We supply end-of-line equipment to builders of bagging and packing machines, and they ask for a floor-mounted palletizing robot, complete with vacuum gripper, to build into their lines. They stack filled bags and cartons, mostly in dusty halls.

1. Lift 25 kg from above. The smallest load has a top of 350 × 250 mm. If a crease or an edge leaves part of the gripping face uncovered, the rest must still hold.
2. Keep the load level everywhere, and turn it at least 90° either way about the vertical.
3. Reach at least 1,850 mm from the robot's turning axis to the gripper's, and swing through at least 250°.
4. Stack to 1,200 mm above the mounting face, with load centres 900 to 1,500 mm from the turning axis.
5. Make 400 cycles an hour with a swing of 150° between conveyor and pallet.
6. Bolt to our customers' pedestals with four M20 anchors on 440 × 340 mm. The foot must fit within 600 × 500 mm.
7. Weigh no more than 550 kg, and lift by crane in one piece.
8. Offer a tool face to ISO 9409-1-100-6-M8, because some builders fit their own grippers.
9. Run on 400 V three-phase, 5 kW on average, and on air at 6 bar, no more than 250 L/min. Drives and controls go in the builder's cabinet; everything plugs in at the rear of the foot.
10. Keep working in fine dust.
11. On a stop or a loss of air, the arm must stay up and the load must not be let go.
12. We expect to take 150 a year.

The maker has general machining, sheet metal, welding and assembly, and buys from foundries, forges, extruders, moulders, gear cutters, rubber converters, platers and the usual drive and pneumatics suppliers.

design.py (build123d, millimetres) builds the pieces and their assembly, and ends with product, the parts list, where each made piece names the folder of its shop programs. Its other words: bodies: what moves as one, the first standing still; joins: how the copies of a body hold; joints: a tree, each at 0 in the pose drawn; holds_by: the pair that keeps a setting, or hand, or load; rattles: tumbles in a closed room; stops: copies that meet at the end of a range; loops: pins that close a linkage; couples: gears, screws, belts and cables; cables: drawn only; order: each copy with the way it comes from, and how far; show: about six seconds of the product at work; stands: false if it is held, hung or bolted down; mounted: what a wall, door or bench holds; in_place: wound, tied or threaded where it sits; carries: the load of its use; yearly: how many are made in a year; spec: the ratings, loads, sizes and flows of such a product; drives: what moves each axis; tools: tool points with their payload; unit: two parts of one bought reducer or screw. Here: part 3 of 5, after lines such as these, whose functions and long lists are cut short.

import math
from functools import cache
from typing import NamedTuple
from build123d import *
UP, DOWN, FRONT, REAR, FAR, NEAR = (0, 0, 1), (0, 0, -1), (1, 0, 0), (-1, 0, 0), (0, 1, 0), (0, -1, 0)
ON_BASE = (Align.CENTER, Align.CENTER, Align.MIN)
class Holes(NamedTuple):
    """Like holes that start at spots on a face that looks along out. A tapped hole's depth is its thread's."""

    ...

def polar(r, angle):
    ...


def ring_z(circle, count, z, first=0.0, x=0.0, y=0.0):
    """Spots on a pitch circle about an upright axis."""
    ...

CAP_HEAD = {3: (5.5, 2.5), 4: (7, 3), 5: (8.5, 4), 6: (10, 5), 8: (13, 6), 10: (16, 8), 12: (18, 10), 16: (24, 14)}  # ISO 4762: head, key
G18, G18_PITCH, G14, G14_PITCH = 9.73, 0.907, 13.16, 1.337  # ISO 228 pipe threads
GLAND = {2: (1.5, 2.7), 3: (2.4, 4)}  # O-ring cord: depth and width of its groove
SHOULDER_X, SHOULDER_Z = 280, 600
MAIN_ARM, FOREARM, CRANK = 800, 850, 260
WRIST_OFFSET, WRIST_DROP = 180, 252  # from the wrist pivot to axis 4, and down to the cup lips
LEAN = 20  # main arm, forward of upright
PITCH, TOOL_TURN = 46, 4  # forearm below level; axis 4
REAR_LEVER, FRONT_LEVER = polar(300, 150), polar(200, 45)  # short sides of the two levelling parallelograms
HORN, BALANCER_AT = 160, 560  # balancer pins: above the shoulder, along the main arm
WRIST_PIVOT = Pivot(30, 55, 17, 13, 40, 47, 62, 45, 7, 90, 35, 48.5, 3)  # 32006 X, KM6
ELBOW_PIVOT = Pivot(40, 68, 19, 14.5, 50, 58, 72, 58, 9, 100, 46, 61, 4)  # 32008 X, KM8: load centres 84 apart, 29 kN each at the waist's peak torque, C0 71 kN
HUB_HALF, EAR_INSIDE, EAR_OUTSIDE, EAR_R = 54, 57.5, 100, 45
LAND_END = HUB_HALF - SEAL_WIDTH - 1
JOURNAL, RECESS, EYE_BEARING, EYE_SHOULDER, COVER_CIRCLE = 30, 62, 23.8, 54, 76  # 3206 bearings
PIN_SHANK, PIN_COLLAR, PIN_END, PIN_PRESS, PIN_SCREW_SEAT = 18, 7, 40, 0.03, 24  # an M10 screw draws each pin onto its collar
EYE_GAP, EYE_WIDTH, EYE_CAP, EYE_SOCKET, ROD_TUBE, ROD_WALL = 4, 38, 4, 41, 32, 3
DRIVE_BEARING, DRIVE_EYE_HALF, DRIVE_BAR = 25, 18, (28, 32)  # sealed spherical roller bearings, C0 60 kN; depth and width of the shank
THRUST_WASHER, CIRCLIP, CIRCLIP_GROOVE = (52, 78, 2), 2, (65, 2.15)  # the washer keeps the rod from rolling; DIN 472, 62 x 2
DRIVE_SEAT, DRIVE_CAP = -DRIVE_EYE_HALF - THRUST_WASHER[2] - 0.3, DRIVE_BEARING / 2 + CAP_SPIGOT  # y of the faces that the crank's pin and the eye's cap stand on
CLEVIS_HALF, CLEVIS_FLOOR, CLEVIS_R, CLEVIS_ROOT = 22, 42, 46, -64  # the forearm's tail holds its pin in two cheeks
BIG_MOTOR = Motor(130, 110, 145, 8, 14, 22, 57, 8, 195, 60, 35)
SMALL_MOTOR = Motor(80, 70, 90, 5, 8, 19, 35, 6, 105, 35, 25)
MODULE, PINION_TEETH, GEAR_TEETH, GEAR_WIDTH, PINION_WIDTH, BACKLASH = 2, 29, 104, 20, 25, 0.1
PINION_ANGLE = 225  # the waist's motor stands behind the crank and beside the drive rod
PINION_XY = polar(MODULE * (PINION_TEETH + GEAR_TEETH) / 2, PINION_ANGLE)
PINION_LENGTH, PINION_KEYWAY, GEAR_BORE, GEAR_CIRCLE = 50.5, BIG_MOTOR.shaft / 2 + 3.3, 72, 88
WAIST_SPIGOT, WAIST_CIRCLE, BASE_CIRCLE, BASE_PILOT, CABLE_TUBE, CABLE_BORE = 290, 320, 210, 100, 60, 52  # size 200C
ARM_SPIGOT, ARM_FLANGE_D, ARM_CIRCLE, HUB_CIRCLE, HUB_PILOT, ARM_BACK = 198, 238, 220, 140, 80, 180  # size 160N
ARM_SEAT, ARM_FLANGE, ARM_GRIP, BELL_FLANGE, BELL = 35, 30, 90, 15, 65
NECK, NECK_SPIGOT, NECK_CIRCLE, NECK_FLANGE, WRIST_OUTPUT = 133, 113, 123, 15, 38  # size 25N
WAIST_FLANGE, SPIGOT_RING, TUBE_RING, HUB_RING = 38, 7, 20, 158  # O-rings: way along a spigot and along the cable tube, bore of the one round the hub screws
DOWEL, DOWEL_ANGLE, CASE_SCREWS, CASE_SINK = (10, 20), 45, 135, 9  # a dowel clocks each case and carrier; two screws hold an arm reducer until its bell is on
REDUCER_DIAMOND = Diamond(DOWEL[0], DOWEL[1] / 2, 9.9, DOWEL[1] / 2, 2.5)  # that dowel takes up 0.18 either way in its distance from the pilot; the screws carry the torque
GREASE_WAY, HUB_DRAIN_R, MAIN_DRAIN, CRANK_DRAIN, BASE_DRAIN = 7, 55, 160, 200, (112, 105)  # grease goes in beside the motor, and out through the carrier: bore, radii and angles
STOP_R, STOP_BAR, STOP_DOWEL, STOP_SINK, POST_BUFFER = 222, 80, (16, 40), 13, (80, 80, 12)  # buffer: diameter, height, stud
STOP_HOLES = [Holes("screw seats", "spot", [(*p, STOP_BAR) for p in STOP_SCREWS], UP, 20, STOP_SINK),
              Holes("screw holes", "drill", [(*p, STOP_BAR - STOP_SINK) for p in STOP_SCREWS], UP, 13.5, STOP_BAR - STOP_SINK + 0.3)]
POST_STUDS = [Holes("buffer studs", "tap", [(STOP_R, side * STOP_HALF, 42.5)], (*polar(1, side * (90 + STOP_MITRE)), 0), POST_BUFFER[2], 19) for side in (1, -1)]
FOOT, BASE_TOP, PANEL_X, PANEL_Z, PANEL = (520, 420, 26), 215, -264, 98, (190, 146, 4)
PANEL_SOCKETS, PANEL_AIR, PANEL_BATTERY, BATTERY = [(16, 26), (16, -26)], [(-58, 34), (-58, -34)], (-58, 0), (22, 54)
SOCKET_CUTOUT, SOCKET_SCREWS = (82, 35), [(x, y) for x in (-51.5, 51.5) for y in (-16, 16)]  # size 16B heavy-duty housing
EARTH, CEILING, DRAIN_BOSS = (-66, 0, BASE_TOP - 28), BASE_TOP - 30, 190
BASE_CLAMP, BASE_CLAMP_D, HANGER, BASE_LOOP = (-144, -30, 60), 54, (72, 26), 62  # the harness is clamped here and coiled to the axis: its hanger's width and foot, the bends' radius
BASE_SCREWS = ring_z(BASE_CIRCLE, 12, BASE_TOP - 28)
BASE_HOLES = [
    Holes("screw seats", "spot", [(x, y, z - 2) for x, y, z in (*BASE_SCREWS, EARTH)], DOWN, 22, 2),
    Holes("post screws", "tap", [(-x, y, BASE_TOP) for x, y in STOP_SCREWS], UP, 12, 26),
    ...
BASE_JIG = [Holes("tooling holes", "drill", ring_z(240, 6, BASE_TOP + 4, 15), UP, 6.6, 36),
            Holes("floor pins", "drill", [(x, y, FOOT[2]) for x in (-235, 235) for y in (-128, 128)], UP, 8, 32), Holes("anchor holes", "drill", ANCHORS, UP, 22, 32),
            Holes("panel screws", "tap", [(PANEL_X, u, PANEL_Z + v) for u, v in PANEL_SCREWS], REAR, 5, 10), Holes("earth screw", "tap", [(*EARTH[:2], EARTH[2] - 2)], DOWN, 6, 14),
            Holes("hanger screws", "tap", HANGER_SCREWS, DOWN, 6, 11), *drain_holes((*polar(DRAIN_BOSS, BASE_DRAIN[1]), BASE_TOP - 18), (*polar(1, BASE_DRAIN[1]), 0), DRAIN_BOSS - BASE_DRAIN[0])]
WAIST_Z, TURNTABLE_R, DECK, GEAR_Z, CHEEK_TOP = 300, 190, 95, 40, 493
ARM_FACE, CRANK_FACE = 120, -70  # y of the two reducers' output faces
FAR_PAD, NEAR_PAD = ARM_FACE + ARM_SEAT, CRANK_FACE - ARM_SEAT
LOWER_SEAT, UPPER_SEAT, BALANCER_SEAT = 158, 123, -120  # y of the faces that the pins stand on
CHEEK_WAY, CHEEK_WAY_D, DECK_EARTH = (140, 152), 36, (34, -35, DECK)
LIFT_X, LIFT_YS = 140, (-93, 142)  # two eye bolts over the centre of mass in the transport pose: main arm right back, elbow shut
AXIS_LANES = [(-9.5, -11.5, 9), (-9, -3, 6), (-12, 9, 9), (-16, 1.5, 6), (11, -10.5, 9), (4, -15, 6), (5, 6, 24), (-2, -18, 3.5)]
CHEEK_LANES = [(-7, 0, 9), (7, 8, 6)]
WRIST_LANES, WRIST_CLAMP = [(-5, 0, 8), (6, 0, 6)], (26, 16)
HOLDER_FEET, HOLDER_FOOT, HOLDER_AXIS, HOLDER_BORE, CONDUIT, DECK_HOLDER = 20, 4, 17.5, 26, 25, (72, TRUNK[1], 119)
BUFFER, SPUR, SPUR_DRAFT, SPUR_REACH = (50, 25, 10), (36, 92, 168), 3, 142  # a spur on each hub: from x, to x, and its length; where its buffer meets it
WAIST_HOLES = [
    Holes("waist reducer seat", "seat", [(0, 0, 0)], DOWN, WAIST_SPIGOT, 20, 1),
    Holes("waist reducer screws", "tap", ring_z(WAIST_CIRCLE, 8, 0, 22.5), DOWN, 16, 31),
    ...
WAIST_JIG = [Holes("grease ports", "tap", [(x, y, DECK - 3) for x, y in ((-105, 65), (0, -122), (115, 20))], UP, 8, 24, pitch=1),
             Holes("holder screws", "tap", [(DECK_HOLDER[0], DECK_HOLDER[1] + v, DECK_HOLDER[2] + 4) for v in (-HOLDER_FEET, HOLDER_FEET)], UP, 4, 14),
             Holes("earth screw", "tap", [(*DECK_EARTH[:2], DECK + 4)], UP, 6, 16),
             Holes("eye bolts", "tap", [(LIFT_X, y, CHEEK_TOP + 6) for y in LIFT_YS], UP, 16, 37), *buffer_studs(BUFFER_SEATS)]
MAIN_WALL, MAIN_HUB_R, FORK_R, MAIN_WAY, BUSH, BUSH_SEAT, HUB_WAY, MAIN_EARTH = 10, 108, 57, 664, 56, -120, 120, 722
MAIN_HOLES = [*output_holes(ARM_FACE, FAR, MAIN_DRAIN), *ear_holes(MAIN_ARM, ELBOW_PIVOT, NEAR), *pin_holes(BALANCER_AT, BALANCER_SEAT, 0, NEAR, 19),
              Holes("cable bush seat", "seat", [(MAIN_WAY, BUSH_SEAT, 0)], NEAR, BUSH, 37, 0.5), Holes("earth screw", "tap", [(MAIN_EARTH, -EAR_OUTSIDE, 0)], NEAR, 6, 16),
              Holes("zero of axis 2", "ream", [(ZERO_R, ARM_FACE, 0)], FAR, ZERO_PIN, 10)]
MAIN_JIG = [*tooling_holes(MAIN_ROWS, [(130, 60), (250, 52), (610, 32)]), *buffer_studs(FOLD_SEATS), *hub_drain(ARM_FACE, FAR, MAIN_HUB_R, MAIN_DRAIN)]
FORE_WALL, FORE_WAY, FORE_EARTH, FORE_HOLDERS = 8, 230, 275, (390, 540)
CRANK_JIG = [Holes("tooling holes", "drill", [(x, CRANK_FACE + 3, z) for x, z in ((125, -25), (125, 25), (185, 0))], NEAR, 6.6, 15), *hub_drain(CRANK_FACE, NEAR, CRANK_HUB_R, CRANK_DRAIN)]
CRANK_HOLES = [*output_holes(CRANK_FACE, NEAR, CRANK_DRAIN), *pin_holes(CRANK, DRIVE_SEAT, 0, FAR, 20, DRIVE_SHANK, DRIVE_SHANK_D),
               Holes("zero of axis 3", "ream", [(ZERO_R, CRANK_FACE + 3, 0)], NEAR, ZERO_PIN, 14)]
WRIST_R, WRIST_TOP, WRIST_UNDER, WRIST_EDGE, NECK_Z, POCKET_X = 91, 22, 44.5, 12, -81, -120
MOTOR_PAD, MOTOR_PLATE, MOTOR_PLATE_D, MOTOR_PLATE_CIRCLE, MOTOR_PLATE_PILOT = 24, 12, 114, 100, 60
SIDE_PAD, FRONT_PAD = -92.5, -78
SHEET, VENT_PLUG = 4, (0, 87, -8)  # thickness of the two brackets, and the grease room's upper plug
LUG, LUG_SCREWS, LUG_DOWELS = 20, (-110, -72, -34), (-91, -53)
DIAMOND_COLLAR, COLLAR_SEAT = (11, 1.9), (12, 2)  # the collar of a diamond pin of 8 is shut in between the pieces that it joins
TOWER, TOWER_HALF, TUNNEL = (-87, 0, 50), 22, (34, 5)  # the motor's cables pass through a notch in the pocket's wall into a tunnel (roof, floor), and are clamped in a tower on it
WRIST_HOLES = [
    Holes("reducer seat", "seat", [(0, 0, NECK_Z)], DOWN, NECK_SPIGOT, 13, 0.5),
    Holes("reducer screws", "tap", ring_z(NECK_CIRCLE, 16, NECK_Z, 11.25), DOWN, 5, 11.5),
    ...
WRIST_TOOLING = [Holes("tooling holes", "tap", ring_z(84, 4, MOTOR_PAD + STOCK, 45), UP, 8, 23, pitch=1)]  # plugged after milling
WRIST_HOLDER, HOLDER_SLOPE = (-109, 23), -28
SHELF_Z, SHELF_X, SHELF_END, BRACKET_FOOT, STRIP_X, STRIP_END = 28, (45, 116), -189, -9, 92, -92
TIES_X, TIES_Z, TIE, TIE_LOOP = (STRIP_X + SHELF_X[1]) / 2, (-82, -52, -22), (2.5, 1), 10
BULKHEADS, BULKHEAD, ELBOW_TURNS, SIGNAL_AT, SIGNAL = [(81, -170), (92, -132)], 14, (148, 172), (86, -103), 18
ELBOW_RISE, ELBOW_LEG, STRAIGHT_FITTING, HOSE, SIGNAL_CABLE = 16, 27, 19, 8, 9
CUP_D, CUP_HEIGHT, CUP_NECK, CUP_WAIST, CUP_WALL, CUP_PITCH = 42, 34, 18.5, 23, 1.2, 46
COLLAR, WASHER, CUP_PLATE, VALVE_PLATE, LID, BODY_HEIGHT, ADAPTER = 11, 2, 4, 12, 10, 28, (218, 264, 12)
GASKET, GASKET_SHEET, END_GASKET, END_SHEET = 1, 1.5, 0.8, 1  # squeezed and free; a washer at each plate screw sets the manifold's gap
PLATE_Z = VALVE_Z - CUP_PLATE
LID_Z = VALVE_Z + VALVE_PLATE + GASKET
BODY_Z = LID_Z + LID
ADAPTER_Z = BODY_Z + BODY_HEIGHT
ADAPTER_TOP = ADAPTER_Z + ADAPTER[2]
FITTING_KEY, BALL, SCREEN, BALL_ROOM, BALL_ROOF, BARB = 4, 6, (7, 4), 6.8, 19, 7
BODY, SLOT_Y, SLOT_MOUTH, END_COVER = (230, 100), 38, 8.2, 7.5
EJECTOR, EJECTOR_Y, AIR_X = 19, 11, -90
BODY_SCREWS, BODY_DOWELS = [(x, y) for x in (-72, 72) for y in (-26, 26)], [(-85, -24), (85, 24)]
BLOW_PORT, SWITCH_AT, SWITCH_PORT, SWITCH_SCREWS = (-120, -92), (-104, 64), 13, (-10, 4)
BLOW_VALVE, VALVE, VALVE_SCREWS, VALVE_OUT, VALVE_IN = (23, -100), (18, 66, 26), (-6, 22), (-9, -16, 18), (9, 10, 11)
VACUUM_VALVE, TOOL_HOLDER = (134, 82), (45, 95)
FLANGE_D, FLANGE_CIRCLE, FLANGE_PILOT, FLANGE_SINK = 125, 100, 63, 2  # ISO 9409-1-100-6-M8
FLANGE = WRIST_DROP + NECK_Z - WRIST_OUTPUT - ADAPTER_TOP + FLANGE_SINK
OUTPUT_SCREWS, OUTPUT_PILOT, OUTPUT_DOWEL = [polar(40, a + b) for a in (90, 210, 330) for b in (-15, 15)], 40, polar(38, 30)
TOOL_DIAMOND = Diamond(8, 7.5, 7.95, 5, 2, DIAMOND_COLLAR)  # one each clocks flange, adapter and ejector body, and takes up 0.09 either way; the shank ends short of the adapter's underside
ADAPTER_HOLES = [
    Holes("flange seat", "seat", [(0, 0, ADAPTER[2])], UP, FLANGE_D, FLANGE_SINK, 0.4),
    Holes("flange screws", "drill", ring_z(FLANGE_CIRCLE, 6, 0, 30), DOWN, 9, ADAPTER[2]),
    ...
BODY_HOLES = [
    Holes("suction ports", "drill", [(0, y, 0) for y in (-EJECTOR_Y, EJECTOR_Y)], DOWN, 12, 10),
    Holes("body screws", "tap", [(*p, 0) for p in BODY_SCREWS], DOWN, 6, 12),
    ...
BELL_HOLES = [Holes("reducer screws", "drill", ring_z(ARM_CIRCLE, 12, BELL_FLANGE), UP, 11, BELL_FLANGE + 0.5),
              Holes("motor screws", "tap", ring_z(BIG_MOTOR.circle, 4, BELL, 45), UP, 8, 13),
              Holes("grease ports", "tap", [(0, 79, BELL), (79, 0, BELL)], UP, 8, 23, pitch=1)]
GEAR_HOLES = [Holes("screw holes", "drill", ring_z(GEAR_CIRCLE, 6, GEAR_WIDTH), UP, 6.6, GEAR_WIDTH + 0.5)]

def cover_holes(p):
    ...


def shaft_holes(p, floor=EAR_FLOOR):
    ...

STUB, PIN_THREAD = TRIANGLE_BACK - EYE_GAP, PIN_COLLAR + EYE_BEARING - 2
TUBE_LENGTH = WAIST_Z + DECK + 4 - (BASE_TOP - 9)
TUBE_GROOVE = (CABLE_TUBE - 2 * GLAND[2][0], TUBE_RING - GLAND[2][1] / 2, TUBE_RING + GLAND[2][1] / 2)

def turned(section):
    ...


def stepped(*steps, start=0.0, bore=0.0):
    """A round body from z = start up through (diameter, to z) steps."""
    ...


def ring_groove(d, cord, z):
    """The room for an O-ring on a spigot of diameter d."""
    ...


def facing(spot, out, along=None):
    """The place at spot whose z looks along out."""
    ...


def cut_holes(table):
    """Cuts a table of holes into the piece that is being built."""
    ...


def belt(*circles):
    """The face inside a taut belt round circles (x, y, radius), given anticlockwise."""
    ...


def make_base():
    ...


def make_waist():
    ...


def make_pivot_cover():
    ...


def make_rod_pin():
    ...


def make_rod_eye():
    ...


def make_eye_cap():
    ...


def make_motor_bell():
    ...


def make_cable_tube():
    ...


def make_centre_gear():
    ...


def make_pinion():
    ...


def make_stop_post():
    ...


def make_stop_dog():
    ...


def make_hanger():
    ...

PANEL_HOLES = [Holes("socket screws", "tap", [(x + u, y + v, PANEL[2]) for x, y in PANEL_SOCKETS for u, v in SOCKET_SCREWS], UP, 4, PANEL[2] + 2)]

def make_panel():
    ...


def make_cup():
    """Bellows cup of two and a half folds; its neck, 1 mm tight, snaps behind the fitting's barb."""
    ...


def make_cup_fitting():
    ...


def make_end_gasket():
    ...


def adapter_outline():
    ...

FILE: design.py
def make_adapter():
    with BuildPart() as part:
        extrude(adapter_outline(), ADAPTER[2], dir=UP)
        cut_holes(ADAPTER_HOLES)
    return part.part


# ================================================================ Bought parts

def hexagon(flats, start, end):
    with BuildPart() as part:
        with BuildSketch(Plane.XY.offset(start)):
            RegularPolygon(flats / 2, 6, major_radius=False)
        extrude(amount=end - start)
    return part.part


@cache
def make_cap_screw(d, length):
    head, key = CAP_HEAD[d]
    with BuildPart() as part:
        add(turned([(0, -length), (d, -length, 0.5), (d, 0), (head, 0), (head, d, d / 10), (0, d)]))
        add(hexagon(key, 0.45 * d, d), mode=Mode.SUBTRACT)
    return part.part


@cache
def make_sunk_screw(d, length):
    with BuildPart() as part:
        add(turned([(0, -length), (d, -length, 0.5), (d, -0.62 * d), (2.24 * d, 0), (0, 0)]))
        add(hexagon({5: 3, 6: 4, 8: 5}[d], -0.44 * d, 0), mode=Mode.SUBTRACT)
    return part.part


@cache
def make_dowel(d, length):
    return turned([(0, 0), (d, 0, 0.8), (d, length, 0.8), (0, length)])


def make_diamond_pin(p):
    """Its round shank, below z = 0, is pressed in; the head bears only on two lands, toward +y and -y."""
    shank_d, (collar_d, neck) = p.d + p.press, p.collar
    with BuildPart() as part:
        add(turned([(0, -p.shank), (shank_d, -p.shank, 0.8), (shank_d, 0), *([(collar_d, 0), (collar_d, neck)] if neck else []),
                    (p.head_d, neck), (p.head_d, neck + p.head, 0.8), (0, neck + p.head)]))
        corner = math.sqrt(p.head_d ** 2 - p.land ** 2) / 2
        with BuildSketch(Plane.XY.offset(neck)):
            Polygon((0.4 * p.d, 0), (p.land / 2, -corner), (p.d, -corner), (p.d, corner), (p.land / 2, corner), align=None)
            mirror(about=Plane.YZ)
        extrude(amount=p.head, dir=UP, mode=Mode.SUBTRACT)
    return part.part


def make_taper_bearing(p):
    """Cone with its rollers, and cup; the cup's back is z = 0."""
    race = lambda z, play=0.0: (p.seat - 11 + 2 * z * math.tan(math.radians(15)) - play, z)
    return (turned([(p.journal, 0, 0.5), (p.land, 0), (p.land, 1), race(1, 0.04), race(p.cup, 0.04), (p.land + 5, p.cup), (p.land + 5, p.width), (p.journal, p.width, 0.8)]),
            turned([race(0), (p.seat, 0, 0.8), (p.seat, p.cup), race(p.cup)]))


def make_bearing(bore, outside, width):
    def race(d):
        return [(d, 0), (d, 0.3 * width), (d + 4, 0.4 * width), (d + 4, 0.6 * width), (d, 0.7 * width), (d, width)]

    middle = (bore + outside) / 2
    return turned([(bore, 0, 0.5), *race(middle), (bore, width, 0.5)]), turned([(outside, 0, 0.5), *race(middle + 0.08), (outside, width, 0.5)])


@cache
def make_lip_seal(shaft, outside, width, grip=0.1):
    wall = min((outside - shaft) / 4, 4)
    return turned([(shaft - grip, 0), (shaft + wall, 0), (shaft + 1.3 * wall, width - 2), (outside - wall, width - 2), (outside - wall, 0), (outside, 0, 0.4), (outside, width),
                   (shaft + 1, width), (shaft - grip, 2)])


def make_o_ring(bore, cord):
    return Torus((bore + cord) / 2, cord / 2)


def make_circlip():
    with BuildPart() as part:
        add(stepped((CIRCLIP_GROOVE[0], CIRCLIP), bore=54))
        Box(40, 8, CIRCLIP, align=(Align.MIN, Align.CENTER, Align.MIN), mode=Mode.SUBTRACT)
        with Locations((28.2, 7, CIRCLIP), (28.2, -7, CIRCLIP)):
            Hole(1.25)
    return part.part


def make_nylon_nut():
    with BuildPart() as part:
        add([hexagon(16, 0, 8.4), turned([(0, 8.4), (15, 8.4), (15, 11.4, 1.1), (0, 11.4)])])
        Hole(5)
    return part.part


LUG_BARREL = (8.5, 0, 12)


def make_earth_lug():
    with BuildPart() as part:
        extrude(belt((0, 0, 6), (LUG_BARREL[0], 0, 2.2)), 1, dir=UP)
        add(Pos(LUG_BARREL[0], 0, 0) * stepped((4, LUG_BARREL[2]), start=1, bore=2.6))
        Hole(3.2)
    return part.part


def make_locknut(p):
    with BuildPart() as part:
        add(turned([(p.journal, 0), (p.nut_d - 7, 0), (p.nut_d, 2), (p.nut_d, p.nut), (p.journal, p.nut)]))
        with PolarLocations(p.nut_d / 2, 4):
            Box(4, 5, p.nut, align=ON_BASE, mode=Mode.SUBTRACT)
    return part.part


def make_buffer(d, height, stud):
    return turned([(0, -18), (stud, -18, 0.5), (stud, 0), (d, 0), (d, height, 3), (0, height)])


def make_eye_bolt():
    """DIN 580 M16."""
    with BuildPart() as part:
        add(turned([(0, -27), (16, -27, 1), (16, 0), (35, 0), (35, 5), (20, 12), (0, 12)]))
        with Locations((0, 0, 30.5)):
            Torus(24.5, 7, rotation=(90, 0, 0))
    return part.part


def make_slot_nut():
    """Its shoulders, at z = 0, bear under the lips of a T-slot along x."""
    with BuildPart() as part:
        with BuildSketch(Plane.YZ):
            RectangleRounded(13, 4, 1, align=(Align.CENTER, Align.MAX))
            Rectangle(SLOT_MOUTH - 0.3, 4)
        extrude(amount=10, both=True)
        Hole(3)
    return part.part


def make_battery_holder():
    """Its flange lies on z = 0, with the screw cap above."""
    d, length = BATTERY
    with BuildPart() as part:
        add(stepped((d - 3, -12), (d, 0), (d + 6, 3), (d + 2, 12), start=-length))
        with Locations((0, 0, 12)):
            Box(d - 6, 2, 4, mode=Mode.SUBTRACT)
    return part.part


def motor_plugs(m):
    """Where the power and the encoder cable leave a motor, both toward -x."""
    return (-56, -m.side / 2 - 15, 50), (-40, -m.side / 2 - 15, m.stator + m.brake + m.encoder / 2)


def motor_can(m, start, end):
    """A length of a motor's square body, its corners relieved for the screws."""
    with BuildPart() as part:
        with BuildSketch(Plane.XY.offset(start)):
            Rectangle(m.side, m.side)
            relief = m.side - m.circle * math.sqrt(0.5) + CAP_HEAD[m.screw][0] + 4
            with GridLocations(m.side, m.side, 2, 2):
                RectangleRounded(relief, relief, m.screw, mode=Mode.SUBTRACT)
        extrude(amount=end - start)
    return part.part


def angle_plug(spot, d, length):
    """A round connector on a post, lying along x."""
    with BuildPart() as part:
        add(facing(spot, FRONT) * stepped((d - 6, 5), (d - 1, 0.3 * length), (d - 3, 0.33 * length), (d + 1, 0.55 * length), (d - 3, 0.58 * length), (d + 2, 0.7 * length), (d - 2, length - 3), (d - 7, length)))
        add(facing((spot[0] + length - d * 0.7, spot[1], spot[2]), FAR) * stepped((d - 5, 12), (d + 3, 15)))
    return part.part


def make_motor(m):
    """Stator, rotor, brake, encoder and the two connectors. The flange face is z = 0 and the shaft points down."""
    drum, top = 0.5 * m.side, m.stator + m.brake
    with BuildPart() as stator:
        with BuildSketch():
            RectangleRounded(m.side, m.side, m.screw)
            with PolarLocations(m.circle / 2, 4, 45):
                Circle(m.screw / 2 + 0.5, mode=Mode.SUBTRACT)
        extrude(amount=m.flange)
        add([motor_can(m, m.flange, m.stator), stepped((m.pilot - 0.03, 0), start=-4)])
        add(stepped((25.08, 20), (drum + 1, m.stator - 12), (25.08, m.stator), start=-4), mode=Mode.SUBTRACT)
    with BuildPart() as rotor:
        add(turned([(0, 18 - m.reach), (6, 18 - m.reach), (6, -m.reach), (m.shaft - 0.01, -m.reach, 0.8), (m.shaft - 0.01, -7), (25, -7), (25, 20.1), (drum, 20.1),
                    (drum, m.stator - 12.1), (25, m.stator - 12.1), (25, top - 2), (9, top - 2), (9, top + 12), (0, top + 12)]))
        with Locations((m.shaft / 2, 0, 3 - m.reach)):
            Box(5.6, m.key - 0.02, m.reach - 14, align=ON_BASE)
    with BuildPart() as brake:
        add(motor_can(m, m.stator, top))
        chamfer(brake.faces().sort_by(Axis.Z)[0].edges(), 0.8)
        add(stepped((25.4, top)), mode=Mode.SUBTRACT)
    with BuildPart() as encoder:
        add(motor_can(m, top, top + m.encoder))
        chamfer(encoder.faces().sort_by(Axis.Z)[-1].edges(), 2)
        add(stepped((9.4, top + 14)), mode=Mode.SUBTRACT)
    power, signal = motor_plugs(m)
    return stator.part, rotor.part, brake.part, encoder.part, angle_plug(power, 21, 95), angle_plug(signal, 16, 62)


def input_gear(m, steps, start, motor_face):
    """A reducer's input gear, keyed on the motor's shaft and drawn onto it by a screw."""
    with BuildPart() as part:
        add(stepped(*steps, start=start, bore=6.6))
        with Locations((0, 0, motor_face - m.reach)):
            Cylinder(m.shaft / 2, m.reach, align=ON_BASE, mode=Mode.SUBTRACT)
            Box(m.shaft / 2 + 3, m.key, m.reach, align=(Align.MIN, Align.CENTER, Align.MIN), mode=Mode.SUBTRACT)
    return part.part

def reducer(case_steps, case_start, case_holes, groove, carrier, carrier_holes):
    d, pilot, length = carrier
    with BuildPart() as case:
        add(stepped(*case_steps, start=case_start))
        add(stepped((d + 0.08, 24.96), (d + 8.08, 40.04), (d + 0.08, length)), mode=Mode.SUBTRACT)
        add(groove, mode=Mode.SUBTRACT)
        cut_holes(case_holes)
    with BuildPart() as output:
        add(stepped((d, 25), (d + 8, 40), (d, length)))
        if pilot:
            add(turned([(0, -pilot[1]), (pilot[0] - 0.04, -pilot[1], 0.5), (pilot[0] - 0.04, 0), (0, 0)]))
        cut_holes(carrier_holes)
    return case.part, output.part


def plain(spots, out, d, depth):
    return Holes("", "mill", spots, out, d, depth)


def dowel_seat(circle, z, out, angle=DOWEL_ANGLE):
    return plain(ring_z(circle, 1, z, angle), out, DOWEL[0], DOWEL[1] / 2 + 1)


SLEEVE_TOP = WAIST_Z + GEAR_Z - BASE_TOP
WAIST_OUTPUT_THREADS = plain(ring_z(BASE_CIRCLE, 12, 0), DOWN, 12, 26)
WAIST_INPUT_THREADS = plain(ring_z(GEAR_CIRCLE, 6, SLEEVE_TOP), UP, 6, 14)
WRIST_OUTPUT_THREADS = plain([(*p, 0) for p in OUTPUT_SCREWS], DOWN, 8, 17)


def make_waist_reducer():
    seat = WAIST_Z - BASE_TOP
    case, output = reducer([(WAIST_SPIGOT, seat - WAIST_FLANGE), (347, seat), (WAIST_SPIGOT - 0.05, seat + 18)], 8,
                           [plain(ring_z(WAIST_CIRCLE, 8, seat, 22.5), UP, 17.5, WAIST_FLANGE), dowel_seat(WAIST_CIRCLE, seat, UP)],
                           ring_groove(WAIST_SPIGOT, 3, seat + SPIGOT_RING), (250, (BASE_PILOT, 5), seat + 24),
                           [WAIST_OUTPUT_THREADS, dowel_seat(BASE_CIRCLE, 0, DOWN), plain([(*polar(*BASE_DRAIN), 0)], DOWN, GREASE_WAY, seat + 24)])
    with BuildPart() as carrier:
        add(output)
        add(stepped((CABLE_TUBE + 0.1, 60), (104.08, 74.96), (112.08, 90.04), (104.08, SLEEVE_TOP), start=-5), mode=Mode.SUBTRACT)
    with BuildPart() as sleeve:
        add(stepped((104, 75), (112, 90), (104, SLEEVE_TOP), (GEAR_BORE - 0.02, SLEEVE_TOP + 8), start=61, bore=CABLE_TUBE + 3))
        cut_holes([WAIST_INPUT_THREADS])
    return case, carrier.part, sleeve.part


def make_arm_reducer():
    back = ARM_SEAT + ARM_FLANGE
    screws = ring_z(HUB_CIRCLE, 9, ARM_GRIP + 14, 20)
    holding = ring_z(ARM_CIRCLE, 2, back, CASE_SCREWS)
    case, output = reducer([(ARM_SPIGOT - 0.05, ARM_SEAT), (ARM_FLANGE_D, back), (ARM_BACK - 0.05, back + 30)], 5,
                           [plain(ring_z(ARM_CIRCLE, 12, back), UP, 11, ARM_FLANGE), plain(holding, UP, 9, ARM_FLANGE), plain(holding, UP, 14, CASE_SINK), dowel_seat(ARM_CIRCLE, ARM_SEAT, DOWN)],
                           ring_groove(ARM_BACK, 3, back + SPIGOT_RING), (168, (HUB_PILOT, 4), ARM_GRIP + 14),
                           [plain(screws, UP, 13, ARM_GRIP + 14), plain(screws, UP, 20, 14), plain([(0, 0, ARM_GRIP + 14)], UP, 46, ARM_GRIP), dowel_seat(HUB_CIRCLE, 0, DOWN, 0),
                            plain(ring_z(2 * HUB_DRAIN_R, 3, 0, CRANK_DRAIN), DOWN, GREASE_WAY, ARM_GRIP + 14)])
    with BuildPart() as carrier:
        add(output)
        add(stepped((HUB_RING + 2 * GLAND[2][1], GLAND[2][0]), bore=HUB_RING), mode=Mode.SUBTRACT)
    return case, carrier.part, input_gear(BIG_MOTOR, [(45, 45), (30, 62), (42, back + BELL - 8)], 25, back + BELL)


def make_wrist_reducer():
    motor_face = MOTOR_PAD + MOTOR_PLATE - NECK_Z + WRIST_OUTPUT
    return (*reducer([(NECK_SPIGOT - 1, WRIST_OUTPUT - NECK_FLANGE), (NECK - 0.5, WRIST_OUTPUT), (NECK_SPIGOT - 0.04, WRIST_OUTPUT + 12)], 5,
                     [plain(ring_z(NECK_CIRCLE, 16, WRIST_OUTPUT, 11.25), UP, 5.5, NECK_FLANGE)], ring_groove(NECK_SPIGOT, 2, WRIST_OUTPUT + SPIGOT_RING), (94, None, 62),
                     [WRIST_OUTPUT_THREADS, plain([(0, 0, 0)], DOWN, OUTPUT_PILOT, 5), plain([(*OUTPUT_DOWEL, 0)], DOWN, 8, 8), plain([(0, 0, 62)], UP, 34, 40)]),
            input_gear(SMALL_MOTOR, [(33, 60), (18, 112), (32, motor_face - 8)], 45, motor_face))


BALANCER_TUBE, BALANCER_CENTRES, PISTON = (44, 320), (390, 605), 26  # its pins are 400 to 585 apart, buffers included


def make_balancer():
    """Cylinder, rod and eye sleeve of the gas tension spring; each has its eye about z at the origin, and lies along +x.

    It is fitted and taken off with a split collar between the rod's shoulder and the cylinder; leaning the arm forward frees the collar.
    """
    piston = BALANCER_CENTRES[0] - BALANCER_TUBE[0] - 10
    eye = turned([(35.06, 0.1, 0.5), (54, 0.1, 2), (54, EYE_BEARING - 0.1, 2), (35.06, EYE_BEARING - 0.1, 0.5)])
    axis, (start, end) = facing((0, 0, EYE_BEARING / 2), FRONT), BALANCER_TUBE
    with BuildPart() as cylinder:
        add([eye, axis * turned([(0, 22), (19, 22), (19, start), (48, start, 4), (48, end, 2), (0, end)])])
        add(axis * stepped((41, end - 25), (18.08, end), start=start + 10), mode=Mode.SUBTRACT)
    with BuildPart() as rod:
        add([eye, axis * stepped((18, 32), (32, 42), (18, piston - PISTON), (40.92, piston), start=22)])
    return cylinder.part, rod.part, stepped((35, EYE_BEARING), bore=JOURNAL)


def make_socket(*contacts):
    """contacts: fields of pins, each with its x, its two pitches, its two counts and the pins' diameter."""
    with BuildPart() as part:
        with BuildSketch():
            RectangleRounded(113, 43, 4)
            with Locations(*SOCKET_SCREWS):
                Circle(2.25, mode=Mode.SUBTRACT)
        extrude(amount=4)
        with BuildSketch():
            RectangleRounded(93, 40, 5)
        extrude(amount=28)
        with BuildSketch():
            RectangleRounded(SOCKET_CUTOUT[0] - 1, SOCKET_CUTOUT[1] - 1, 3)
        extrude(amount=-18)
        with BuildSketch(Plane.XY.offset(28)):
            RectangleRounded(85, 32, 3)
            for x, *grid, d in contacts:
                with Locations((x, 0)), GridLocations(*grid):
                    Circle(d / 2, mode=Mode.SUBTRACT)
        extrude(amount=-10, mode=Mode.SUBTRACT)
    return part.part


def make_bulkhead():
    """Its hexagon lies under z = 0 with a G1/8 port; the push-in end stands above."""
    with BuildPart() as part:
        add([hexagon(17, -3, 0), stepped((BULKHEAD, 16), (11, 18), (13.5, 20))])
        add(stepped((G18, 5), (6, 8), (HOSE, 20), start=-3), mode=Mode.SUBTRACT)
    return part.part


def make_thin_nut(d, flats):
    with BuildPart() as part:
        add(hexagon(flats, 0, 4))
        Hole(d / 2)
    return part.part


def make_elbow():
    with BuildPart() as part:
        add([stepped((G18, 0), start=-6), hexagon(14, 0, 3), turned([(0, 3), (14, 3, 0.5), (14, 9.5, 1), (11.4, 9.5), (11.4, ELBOW_RISE), (0, ELBOW_RISE)])])
        leg = facing((0, 0, ELBOW_RISE), FRONT)
        with Locations((0, 0, ELBOW_RISE)):
            Sphere(6.1, rotation=(90, 0, 0))
        add(leg * turned([(0, 0), (11.8, 0), (11.8, 8), (15, 8, 1), (15, ELBOW_LEG - 4, 0.5), (11, ELBOW_LEG - 4), (11, ELBOW_LEG - 2), (15.5, ELBOW_LEG - 2), (15.5, ELBOW_LEG, 0.5), (0, ELBOW_LEG)]))
        add([stepped((6, ELBOW_RISE + 3), start=-6), leg * stepped((5.5, 12), (HOSE, ELBOW_LEG))], mode=Mode.SUBTRACT)
    return part.part


def make_straight_fitting(thread, flats, height, hose, throttle=0.0):
    with BuildPart() as part:
        add([stepped((thread, 0), start=-5), hexagon(flats, 0, height - 5), stepped((flats - 0.5, height - 3), (flats - 3, height - 2), (flats, height), start=height - 5)])
        add(stepped((throttle or hose - 2, 1), (hose, height), start=-5), mode=Mode.SUBTRACT)
    return part.part


VALVE_THREADS = [plain([VALVE_OUT], REAR, G18, 7), plain([VALVE_IN], FRONT, G18, 7.5)]


def make_valve():
    width, length, height = VALVE
    with BuildPart() as part:
        with Locations((0, 3, 0)):
            Box(width, length - 6, height - 1, align=ON_BASE)
        with Locations((0, 2.5 - length / 2, 3)):
            Box(width + 0.6, 7, height - 3, align=ON_BASE)
        fillet(part.faces().sort_by(Axis.Y)[0].edges(), 1)
        cut_holes([*VALVE_THREADS, plain([(0, y, 0) for y in VALVE_SCREWS], DOWN, 3.4, height)])
    return part.part


def make_switch():
    with BuildPart() as part:
        Box(9, 36, 8, align=ON_BASE)
        chamfer(part.faces().sort_by(Axis.Z)[-1].edges(), 0.8)
        screws = [(0, y, 8) for y in SWITCH_SCREWS]
        cut_holes([plain(screws, UP, 3.4, 8), plain(screws, UP, 6, 3.5), plain([(0, SWITCH_PORT, 0)], DOWN, 4, 6)])
    return part.part


def make_ejector():
    """Three-stage cartridge along z: air groove, nozzle, suction ports, diffuser."""
    half, fit = BODY[0] / 2 - 0.1, EJECTOR - 0.12
    with BuildPart() as part:
        add(turned([(0, -half), (fit, -half, 1), (fit, AIR_X - 7), (14, AIR_X - 6), (14, AIR_X + 6), (fit, AIR_X + 7), (fit, -62), (15, -60), (15, 14), (fit, 16),
                    (fit, half, 1), (12, half), (8, 10), (5, -55), (1.6, -56), (1.6, -62), (7, -68), (7, AIR_X - 4), (0, AIR_X - 4)]))
        with Locations(*((0, 0, z) for z in (AIR_X, -50, -25, 0))):
            Cylinder(2.2, EJECTOR, rotation=(90, 0, 0), mode=Mode.SUBTRACT)
    return part.part


def make_silencer():
    with BuildPart() as part:
        add([stepped((G14, 0), start=-7), hexagon(16, 0, 5), turned([(0, 5), (15, 5), (13, 26, 2), (0, 26)])])
        add(stepped((9, 23), start=-7), mode=Mode.SUBTRACT)
        with Locations((0, 0, 15)), PolarLocations(5, 6):
            Box(8, 1.5, 14, mode=Mode.SUBTRACT)
    return part.part


def make_screen():
    d, length = SCREEN
    with BuildPart() as part:
        add(turned([(d - 1, 0), (d + 0.1, 0), (d + 0.1, length, 0.2), (0, length), (0, length - 0.4), (d - 1, length - 0.4)]))
        with PolarLocations(1.9, 5):
            Hole(0.95)
    return part.part


def make_holder():
    """Conduit holder along x: a bare conduit slides in it, a sleeve or liner is clamped."""
    with BuildPart() as part:
        with BuildSketch():
            RectangleRounded(14, 2 * HOLDER_FEET + 9, 4)
            with GridLocations(0, 2 * HOLDER_FEET, 1, 2):
                Circle(2.25, mode=Mode.SUBTRACT)
        extrude(amount=HOLDER_FOOT)
        axis = facing((0, 0, HOLDER_AXIS), FRONT)
        add(axis * turned([(HOLDER_BORE, -11), (31, -11, 1), (31, -6, 0.5), (29.5, -6), (29.5, 6), (31, 6, 0.5), (31, 11, 1), (HOLDER_BORE, 11)]))
    return part.part


def make_cable_grip(d, length, lanes):
    """Split rubber insert that clamps each cable in a hole of its own."""
    with BuildPart() as part:
        add(turned([(0, 0), (d, 0, 1), (d, length, 1), (0, length)]))
        for u, v, size in lanes:
            with Locations((u, v, length)):
                Hole(size / 2)
    return part.part


def make_bush(d, wall):
    return turned([(d - 2 * wall, -11, 0.4), (d, -11, 0.4), (d, 0), (d + 8, 0), (d + 8, 2, 0.8), (d - 2 * wall, 2, 1.5)])


def make_conduit_end():
    return turned([(22, -13), (HOLDER_BORE, -13), (HOLDER_BORE, 11), (29, 11, 1), (28.5, 19), (27, 20), (27.5, 25), (25, 31), (22, 31)])


def make_cable_tie():
    """Drawn tight round the signal cable and the bracket's strip, whose inner face is y = 0."""
    width, band = TIE
    with BuildPart() as part:
        with BuildSketch():
            for r, foot, mode in ((TIE_LOOP / 2 + band, SHEET + band, Mode.ADD), (TIE_LOOP / 2, SHEET, Mode.SUBTRACT)):
                with Locations((0, TIE_LOOP / 2)):
                    Circle(r, mode=mode)
                    Rectangle(2 * r, TIE_LOOP / 2 + foot, align=(Align.CENTER, Align.MAX), mode=mode)
        extrude(amount=width / 2, both=True)
        with Locations((0, TIE_LOOP + band / 4, 0)):
            Box(4.5, 3.5, 4.5, align=(Align.CENTER, Align.MIN, Align.CENTER))
    return part.part


def make_signal_socket():
    """Feed-through with its flange under z = 0, and a thread for a plug at each end."""
    return stepped((SIGNAL, -3), (26, 0), (SIGNAL, 16), start=-11)


def make_straight_plug():
    return turned([(0, 8), (SIGNAL, 8), (SIGNAL, 1), (22, 1, 0.5), (22, 12, 1), (19, 12), (17.5, 25), (20, 25), (20, 29), (17, 29), (17, 31), (21, 31), (21, 33), (0, 33)])


def make_elbow_plug():
    with BuildPart() as part:
        add(turned([(0, 8), (SIGNAL, 8), (SIGNAL, 1), (22, 1, 0.5), (22, 12, 1), (19, 12), (19, 36, 5), (0, 36)]))
        add(PLUG_BARREL * turned([(0, -6), (18, -6, 3), (18, 10), (24, 10, 1), (24, 20, 1), (20, 20), (20, 23), (23, 23), (23, 30, 1), (0, 30)]))
        add(PLUG_BARREL * Solid.make_box(7, 32, 7, Plane((-3.5, -16, 22.5))))
    return part.part


def make_grease_plug():
    with BuildPart() as part:
        add(turned([(0, -8), (8, -8, 0.5), (8, 0, 0.5), (0, 0)]))
        add(hexagon(4, -4, 0), mode=Mode.SUBTRACT)
    return part.part


def make_oil_plug():
    with BuildPart() as part:
        add(turned([(0, -8), (8, -8, 0.5), (8, 0), (12, 0), (12, 3, 0.5), (0, 3)]))
        add(hexagon(4, -1, 3), mode=Mode.SUBTRACT)
    return part.part


# ================================================================ Where everything stands

def at(place, *point):
    return tuple((place * Pos(*point)).position)


def way(place, direction):
    return tuple((place * Pos(*direction)).position - place.position)


def spots(table, name):
    return [(spot, holes.out) for holes in table if holes.name == name for spot in holes.spots]


def over(place, table, name, height=0.0):
    """Places on the axes of a piece's named holes, height above their mouths."""
    return [place * facing(spot, out) * Pos(0, 0, height) for spot, out in spots(table, name)]


def toward(a, b, y, out):
    """The place on the lateral axis through a, at y, whose x points at b."""
    return facing((a[0], y, a[2]), out, (b[0] - a[0], 0, b[2] - a[2]))


def outward(place, hub):
    """The place, turned about its z until its x points away from the parallel axis through hub."""
    x, y, _ = (place.inverse() * hub).position
    return place * Rot(0, 0, math.degrees(math.atan2(-y, -x)))


GROUND = Location()
WAIST, SHOULDER = Pos(0, 0, WAIST_Z), Pos(SHOULDER_X, 0, SHOULDER_Z)
MAIN, CRANK_AT = SHOULDER * Rot(0, LEAN - 90, 0), SHOULDER * Rot(0, PITCH - 180, 0)
ELBOW = Pos(at(MAIN, MAIN_ARM, 0, 0))
FORE = ELBOW * Rot(0, PITCH, 0)
PIVOT = Pos(at(FORE, FOREARM, 0, 0))
WRIST = PIVOT * Pos(WRIST_OFFSET, 0, 0)
TOOL = WRIST * Pos(0, 0, -WRIST_DROP) * Rot(0, 0, TOOL_TURN)
PANEL_AT = facing((PANEL_X, 0, PANEL_Z), REAR)
WAIST_DRIVE, WAIST_MOTOR = Pos(0, 0, BASE_TOP), WAIST * Pos(*PINION_XY, DECK) * Rot(0, 0, -90)
WAIST_ROTOR = Pos(WAIST_MOTOR.position) * Rot(0, 0, PINION_ANGLE + 180 + (180 + PINION_ANGLE * GEAR_TEETH) / PINION_TEETH)
PINION_AT = WAIST_ROTOR * Pos(0, 0, -7 - PINION_LENGTH)
ARM_DRIVES = [SHOULDER * facing((0, ARM_FACE, 0), FAR, UP), SHOULDER * facing((0, CRANK_FACE, 0), NEAR)]
ARM_OUTPUTS = [MAIN * facing((0, ARM_FACE, 0), FAR), CRANK_AT * facing((0, CRANK_FACE, 0), NEAR)]
BELLS = [place * Pos(0, 0, ARM_SEAT + ARM_FLANGE) for place in ARM_DRIVES]
BIG_MOTORS = [WAIST_MOTOR, *(place * Pos(0, 0, BELL) for place in BELLS)]
WRIST_DRIVE, WRIST_MOTOR = WRIST * Pos(0, 0, NECK_Z - WRIST_OUTPUT), WRIST * Pos(0, 0, MOTOR_PAD + MOTOR_PLATE)
FLIP = Rot(180, 0, 0)
ELBOW_SIDES, PIVOT_SIDES, TAIL_SIDES = ([place * facing((x, 0, 0), FAR) * side for side in (GROUND, FLIP)] for place, x in ((MAIN, MAIN_ARM), (PIVOT, 0), (FORE, -CRANK)))
SHAFTS = [(ELBOW_SIDES[0], shaft_holes(ELBOW_PIVOT)), (PIVOT_SIDES[0], shaft_holes(WRIST_PIVOT)), (TAIL_SIDES[0], shaft_holes(WRIST_PIVOT, CLEVIS_FLOOR))]
ELBOW_CUPS, PIVOT_CUPS = ([side * Pos(0, 0, LAND_END - p.width) for side in sides] for sides, p in ((ELBOW_SIDES, ELBOW_PIVOT), (PIVOT_SIDES, WRIST_PIVOT)))
COVERS = [(side * Pos(0, 0, EAR_OUTSIDE), cover_holes(p)) for side, p in ((ELBOW_SIDES[1], ELBOW_PIVOT), (PIVOT_SIDES[1], WRIST_PIVOT), (PIVOT_SIDES[0], WRIST_PIVOT))]
DRIVE_ROD = Pos(at(CRANK_AT, CRANK, 0, 0)) * Rot(0, LEAN - 90, 0)
DRIVE_EYES = [DRIVE_ROD * facing((x, 0, 0), FAR) for x in (0, MAIN_ARM)]
DRIVE_PIN = DRIVE_EYES[0] * Pos(0, 0, DRIVE_SEAT)
RODS = [(at(SHOULDER, REAR_LEVER[0], 0, REAR_LEVER[1]), at(ELBOW, REAR_LEVER[0], 0, REAR_LEVER[1]), LOWER_SEAT),
        (at(ELBOW, FRONT_LEVER[0], 0, FRONT_LEVER[1]), at(PIVOT, FRONT_LEVER[0], 0, FRONT_LEVER[1]), UPPER_SEAT)]
ROD_ENDS = [toward(p, q, y, FAR) for a, b, y in RODS for p, q in ((a, b), (b, a))]
EYE_SEATS = [*ROD_ENDS, ELBOW * facing((0, STUB, 0), FAR)]
CAPS = [*(place * Pos(0, 0, EYE_GAP + EYE_WIDTH) for place in EYE_SEATS), DRIVE_EYES[0] * Pos(0, 0, DRIVE_CAP)]
BALANCER_PINS = [at(SHOULDER, 0, 0, HORN), at(MAIN, BALANCER_AT, 0, 0)]
BALANCER_ENDS = [toward(*BALANCER_PINS[::k], BALANCER_SEAT, NEAR) for k in (1, -1)]
PINS = [*ROD_ENDS, *BALANCER_ENDS]
PIN_BACKS = [place * FLIP * Pos(0, 0, LUG) for place in ROD_ENDS[2:]]
PIN_NUTS = [*(place * Pos(0, 0, PIN_COLLAR + EYE_BEARING) for place in EYE_SEATS + BALANCER_ENDS), DRIVE_EYES[0] * Pos(0, 0, DRIVE_BEARING / 2)]
POST, DOG = WAIST_DRIVE * Rot(0, 0, 180), WAIST * FLIP
EARTHS = [facing(EARTH, DOWN, REAR), WAIST * facing(DECK_EARTH, UP, REAR), MAIN * facing((MAIN_EARTH, -EAR_OUTSIDE, 0), NEAR, REAR), FORE * facing((FORE_EARTH, -HUB_HALF, 0), NEAR, DOWN)]
ARM_CLAMP, WRIST_CLAMPS = MAIN * facing((MAIN_WAY, BUSH_SEAT, 0), NEAR), [FORE * facing((FORE_WAY, -HUB_HALF, 0), NEAR, DOWN), WRIST * Pos(TOWER)]
DOWELLED = [(GROUND, BASE_HOLES), (WAIST, WAIST_HOLES), (MAIN, MAIN_HOLES), (CRANK_AT, CRANK_HOLES)]
REDUCER_DOWELS = [outward(p, hub) for p, hub in zip((p for place, table in DOWELLED for p in over(place, table, "reducer dowel")), 2 * [WAIST] + 4 * [SHOULDER])]
DRAINS = [p for place, table in ((GROUND, BASE_JIG), (MAIN, MAIN_JIG), (CRANK_AT, CRANK_JIG)) for p in over(place, table, "drain plug", -1.5)]
GREASE_PORTS = [*(p for bell_at in BELLS for p in over(bell_at, BELL_HOLES, "grease ports")), *over(WRIST, WRIST_HOLES, "plug thread")]
SIDE_BRACKET = WRIST * facing((0, SIDE_PAD, 0), NEAR)
HOLDERS = [*(FORE * facing((x, -HUB_HALF, 0), NEAR) for x in FORE_HOLDERS), SIDE_BRACKET * Pos(*WRIST_HOLDER, SHEET) * Rot(0, 0, HOLDER_SLOPE), TOOL * Pos(*TOOL_HOLDER, ADAPTER_TOP),
           WAIST * Pos(DECK_HOLDER)]
BULKHEAD_PLACES = [*((PANEL_AT * Pos(*p, PANEL[2]) * FLIP, PANEL[2]) for p in PANEL_AIR), *((WRIST * Pos(*p, SHELF_Z), SHEET) for p in BULKHEADS)]
SIGNAL_SOCKET = WRIST * Pos(*SIGNAL_AT, SHELF_Z)
UPPER_PLUG, LOWER_PLUG = SIGNAL_SOCKET * Pos(0, 0, 8), SIGNAL_SOCKET * Pos(0, 0, -3) * FLIP
PLUG_BARREL = Pos(0, 0, 30) * Rot(0, -75, 0) * Rot(0, 0, 90)
BOOTS = [UPPER_PLUG * PLUG_BARREL * Pos(0, 0, 30), LOWER_PLUG * Pos(0, 0, 33)]
FLANGE_AT, ADAPTER_AT, BODY_AT, LID_AT, PLATE_AT = (TOOL * Pos(0, 0, z) for z in (ADAPTER_TOP - FLANGE_SINK, ADAPTER_Z, BODY_Z, LID_Z, PLATE_Z))
LUG_DOWEL_AT, LUG_DIAMOND_AT = over(WRIST, WRIST_HOLES, "lug dowels")
TOOL_DOWEL = ADAPTER_AT * Pos(*BODY_DOWELS[0], -TOOL_DIAMOND.head)
TOOL_DIAMONDS = [outward(p * FLIP, hub) for p, hub in ((FLANGE_AT * Pos(*OUTPUT_DOWEL, FLANGE), FLANGE_AT), (ADAPTER_AT * Pos(FLANGE_CIRCLE / 2, 0, ADAPTER[2] - FLANGE_SINK - COLLAR_SEAT[1]) * FLIP, FLANGE_AT),
                                                       (ADAPTER_AT * Pos(*BODY_DOWELS[1], COLLAR_SEAT[1]), TOOL_DOWEL))]
BODY_ENDS = [BODY_AT * facing((out[0] * BODY[0] / 2, 0, BODY_HEIGHT / 2), out) for out in (REAR, FRONT)]
END_COVERS = [place * Pos(0, 0, END_GASKET) for place in BODY_ENDS]
VALVES = [TOOL * Pos(*BLOW_VALVE, ADAPTER_TOP), TOOL * Pos(*VACUUM_VALVE, BODY_Z)]
SWITCH = TOOL * Pos(*SWITCH_AT, ADAPTER_TOP)
ELBOWS = [*(WRIST * Pos(*p, SHELF_Z - 3) * Rot(0, 0, turn) * FLIP for p, turn in zip(BULKHEADS, ELBOW_TURNS)), VALVES[0] * facing(VALVE_IN, FRONT, FAR),
          VALVES[1] * facing(VALVE_IN, FRONT, NEAR), *over(BODY_AT, BODY_HOLES, "air port")]

if __name__ == "__main__":
    big, small = make_motor(BIG_MOTOR), make_motor(SMALL_MOTOR)
    waist_reducer, arm_reducer, wrist_reducer, balancer = make_waist_reducer(), make_arm_reducer(), make_wrist_reducer(), make_balancer()
    pivot_bearing, elbow_bearing = make_taper_bearing(WRIST_PIVOT), make_taper_bearing(ELBOW_PIVOT)
    eye_bearing, drive_bearing = make_bearing(JOURNAL, RECESS, EYE_BEARING), make_bearing(JOURNAL, RECESS, DRIVE_BEARING)
    bell, cover, pin, eye, cap = make_motor_bell(), make_pivot_cover(), make_rod_pin(), make_rod_eye(), make_eye_cap()
    cup, fitting, end_gasket = make_cup(), make_cup_fitting(), make_end_gasket()
    locknut, bulkhead, elbow, valve = make_locknut(WRIST_PIVOT), make_bulkhead(), make_elbow(), make_valve()
    ejector, silencer, screen, holder, oil_plug, bulkhead_nut = make_ejector(), make_silencer(), make_screen(), make_holder(), make_oil_plug(), make_thin_nut(BULKHEAD, 17)
    washer, ball, boot = stepped((CUP_NECK, WASHER), bore=G14 + 0.2), Sphere(BALL / 2), turned([(0, 0), (15, 0), (14, 14), (15.5, 15), (15.5, 18, 1), (0, 18)])
    cheek_grip, liner = make_cable_grip(CHEEK_WAY_D + 0.6, 13, CHEEK_LANES), make_cable_grip(HOLDER_BORE + 0.6, 22, [(0, 0, CONDUIT - 1)])
    wrist_grip, flush = make_cable_grip(WRIST_CLAMP[0] + 0.6, WRIST_CLAMP[1], WRIST_LANES), Pos(0, 0, -WRIST_CLAMP[1])
    buffer, post_buffer, eye_bolt, slot_nut = make_buffer(*BUFFER), make_buffer(*POST_BUFFER), make_eye_bolt(), make_slot_nut()
    pin_washer, gap_washer = stepped((40, 4), bore=10.5), stepped((10, GASKET), bore=5.3)
    motor_ring, bell_ring, hub_ring, sunk = make_o_ring(BIG_MOTOR.pilot, 2), make_o_ring(ARM_BACK - 5, 3), make_o_ring(HUB_RING, 2), Pos(0, 0, -GLAND[2][0] / 2)
    reducer_diamond, tool_diamond, grease_plug = make_diamond_pin(REDUCER_DIAMOND), make_diamond_pin(TOOL_DIAMOND), make_grease_plug()
    assembly = Compound(children=[
        GROUND * make_base(),  # Base-1
        PANEL_AT * make_panel(),  # Connector panel-1
        *[p * make_cap_screw(5, 12) for p in over(GROUND, BASE_JIG, "panel screws", PANEL[2])],  # Panel screw
        PANEL_AT * Pos(*PANEL_SOCKETS[0], PANEL[2]) * make_socket((-3, 17, 9, 4, 3, 4), (4, 17, 6, 4, 4, 1.6)),  # Base socket-1
        PANEL_AT * Pos(*PANEL_SOCKETS[1], PANEL[2]) * make_socket((0, 7, 7, 8, 4, 2)),  # Encoder socket-1
        PANEL_AT * Pos(*PANEL_BATTERY, PANEL[2]) * make_battery_holder(),  # Battery holder-1
        PANEL_AT * Pos(*PANEL_BATTERY, -4) * make_thin_nut(BATTERY[0], 27),  # Battery nut-1
        GROUND * make_hanger(),  # Harness hanger-1
        *[p * make_cap_screw(6, 12) for p in over(GROUND, BASE_JIG, "hanger screws", SHEET)],  # Hanger screw
        *[p * make_cap_screw(4, 8) for p in over(PANEL_AT, PANEL_HOLES, "socket screws", 4)],  # Socket screw
        *[p * make_earth_lug() for p in EARTHS],  # Earth lug
        *[p * Pos(0, 0, 1) * stepped((12, 1.6), bore=6.4) for p in EARTHS],  # Earth washer
        *[p * Pos(0, 0, 2.6) * make_cap_screw(6, 12) for p in EARTHS],  # Earth screw
        POST * make_stop_post(),  # Stop post-1
        *[p * post_buffer for p in over(POST, POST_STUDS, "buffer studs")],  # Post buffer
        *[p * make_cap_screw(12, 90) for p in over(POST, STOP_HOLES, "screw holes")],  # Post screw
        DOG * make_stop_dog(),  # Stop dog-1
        *[p * make_cap_screw(12, 90) for p in over(DOG, STOP_HOLES, "screw holes")],  # Dog screw
        *[p * make_dowel(*STOP_DOWEL) for place, table in DOWELLED for p in over(place, table, "stop dowel", -STOP_DOWEL[1] / 2)],  # Stop dowel
        *[p * reducer_diamond for p in REDUCER_DOWELS],  # Reducer dowel
        *[p * buffer for p in over(WAIST, WAIST_JIG, "buffer studs") + over(MAIN, MAIN_JIG, "buffer studs")],  # Buffer
        *[WAIST * Pos(LIFT_X, y, CHEEK_TOP) * eye_bolt for y in LIFT_YS],  # Eye bolt
        Pos(*polar(*BASE_DRAIN), BASE_TOP) * sunk * make_o_ring(9, 2),  # Drain O-ring-1

        WAIST * Pos(0, 0, SPIGOT_RING) * make_o_ring(WAIST_SPIGOT - 5, 3),  # Waist O-ring-1
        Pos(0, 0, BASE_TOP - 9 + TUBE_RING) * make_o_ring(TUBE_GROOVE[0], 2),  # Tube O-ring-1
        *[p * sunk * motor_ring for p in BIG_MOTORS],  # Motor O-ring
        *[p * Pos(0, 0, SPIGOT_RING) * bell_ring for p in BELLS],  # Bell O-ring
        *[p * FLIP * sunk * hub_ring for p in ARM_OUTPUTS],  # Hub O-ring
        WRIST * Pos(0, 0, NECK_Z + SPIGOT_RING) * make_o_ring(NECK_SPIGOT - 3, 2),  # Neck O-ring-1
        WRIST * Pos(0, 0, MOTOR_PAD) * sunk * make_o_ring(MOTOR_PLATE_PILOT, 2),  # Motor plate O-ring-1
        WRIST_MOTOR * sunk * make_o_ring(SMALL_MOTOR.pilot, 2),  # Wrist motor O-ring-1
        WAIST_DRIVE * waist_reducer[0],  # Waist reducer case-1
        WAIST_DRIVE * waist_reducer[1],  # Waist reducer carrier-1
        WAIST_DRIVE * waist_reducer[2],  # Waist reducer input-1
        *[facing(p, DOWN) * make_cap_screw(12, 50) for p in BASE_SCREWS],  # Base screw
        Pos(0, 0, BASE_TOP - 9) * make_cable_tube(),  # Cable tube-1
        Pos(0, 0, BASE_TOP - 9 + TUBE_LENGTH) * make_bush(CABLE_BORE + 0.4, 1.5),  # Tube grommet-1
        facing(BASE_CLAMP, FRONT, FAR) * Pos(0, 0, -8) * make_cable_grip(BASE_CLAMP_D + 0.6, 20, AXIS_LANES),  # Base cable clamp-1
        *[WAIST * facing((CHEEK_WAY[0], y, CHEEK_WAY[1]), NEAR) * cheek_grip for y in (FAR_PAD - 17, NEAR_PAD + 30)],  # Cheek cable clamp
        WAIST * Pos(0, 0, GEAR_Z) * make_centre_gear(),  # Centre gear-1
        *[p * make_cap_screw(6, 30) for p in over(WAIST * Pos(0, 0, GEAR_Z), GEAR_HOLES, "screw holes")],  # Gear screw
        PINION_AT * make_pinion(),  # Pinion-1
        PINION_AT * FLIP * stepped((30, 3), bore=6.6),  # Pinion washer-1
        PINION_AT * FLIP * Pos(0, 0, 3) * make_cap_screw(6, 16),  # Pinion screw-1
        WAIST * make_waist(),  # Waist-1
        *[p * make_cap_screw(16, 65) for p in over(WAIST, WAIST_HOLES, "waist reducer screws", WAIST_FLANGE)],  # Waist screw
        WAIST * Pos(0, 0, DECK - 8) * make_lip_seal(CABLE_TUBE, 75, 8),  # Tube seal-1
        *[p * grease_plug for p in over(WAIST, WAIST_JIG, "grease ports", -3.5) + over(WRIST, WRIST_TOOLING, "tooling holes", -3.5) + DRAINS],  # Grease plug
        *[p * big[0] for p in BIG_MOTORS],  # Motor stator
        *[p * big[1] for p in (WAIST_ROTOR, *BIG_MOTORS[1:])],  # Motor rotor
        *[p * big[2] for p in BIG_MOTORS],  # Motor brake
        *[p * big[3] for p in BIG_MOTORS],  # Motor encoder
        *[p * big[4] for p in BIG_MOTORS],  # Motor power plug
        *[p * big[5] for p in BIG_MOTORS],  # Motor encoder plug
        *[p * Pos(q) * make_cap_screw(8, 25) for p in BIG_MOTORS for q in ring_z(BIG_MOTOR.circle, 4, BIG_MOTOR.flange, 45)],  # Motor screw
        *[p * arm_reducer[0] for p in ARM_DRIVES],  # Arm reducer case
        *[p * arm_reducer[1] for p in ARM_OUTPUTS],  # Arm reducer carrier
        *[p * arm_reducer[2] for p in ARM_DRIVES],  # Arm reducer input
        *[p * make_cap_screw(8, 35) for p in over(WAIST, WAIST_HOLES, "case screws", ARM_FLANGE - CASE_SINK)],  # Case screw
        *[p * Pos(0, 0, 25) * FLIP * make_cap_screw(6, 60) for p in ARM_DRIVES],  # Arm input screw
        *[p * Pos(q) * make_cap_screw(12, 110) for p in ARM_OUTPUTS for q in ring_z(HUB_CIRCLE, 9, ARM_GRIP, 20)],  # Hub screw
        *[p * bell for p in BELLS],  # Motor bell
        *[q * make_cap_screw(10, 70) for p in BELLS for q in over(p, BELL_HOLES, "reducer screws")],  # Bell screw
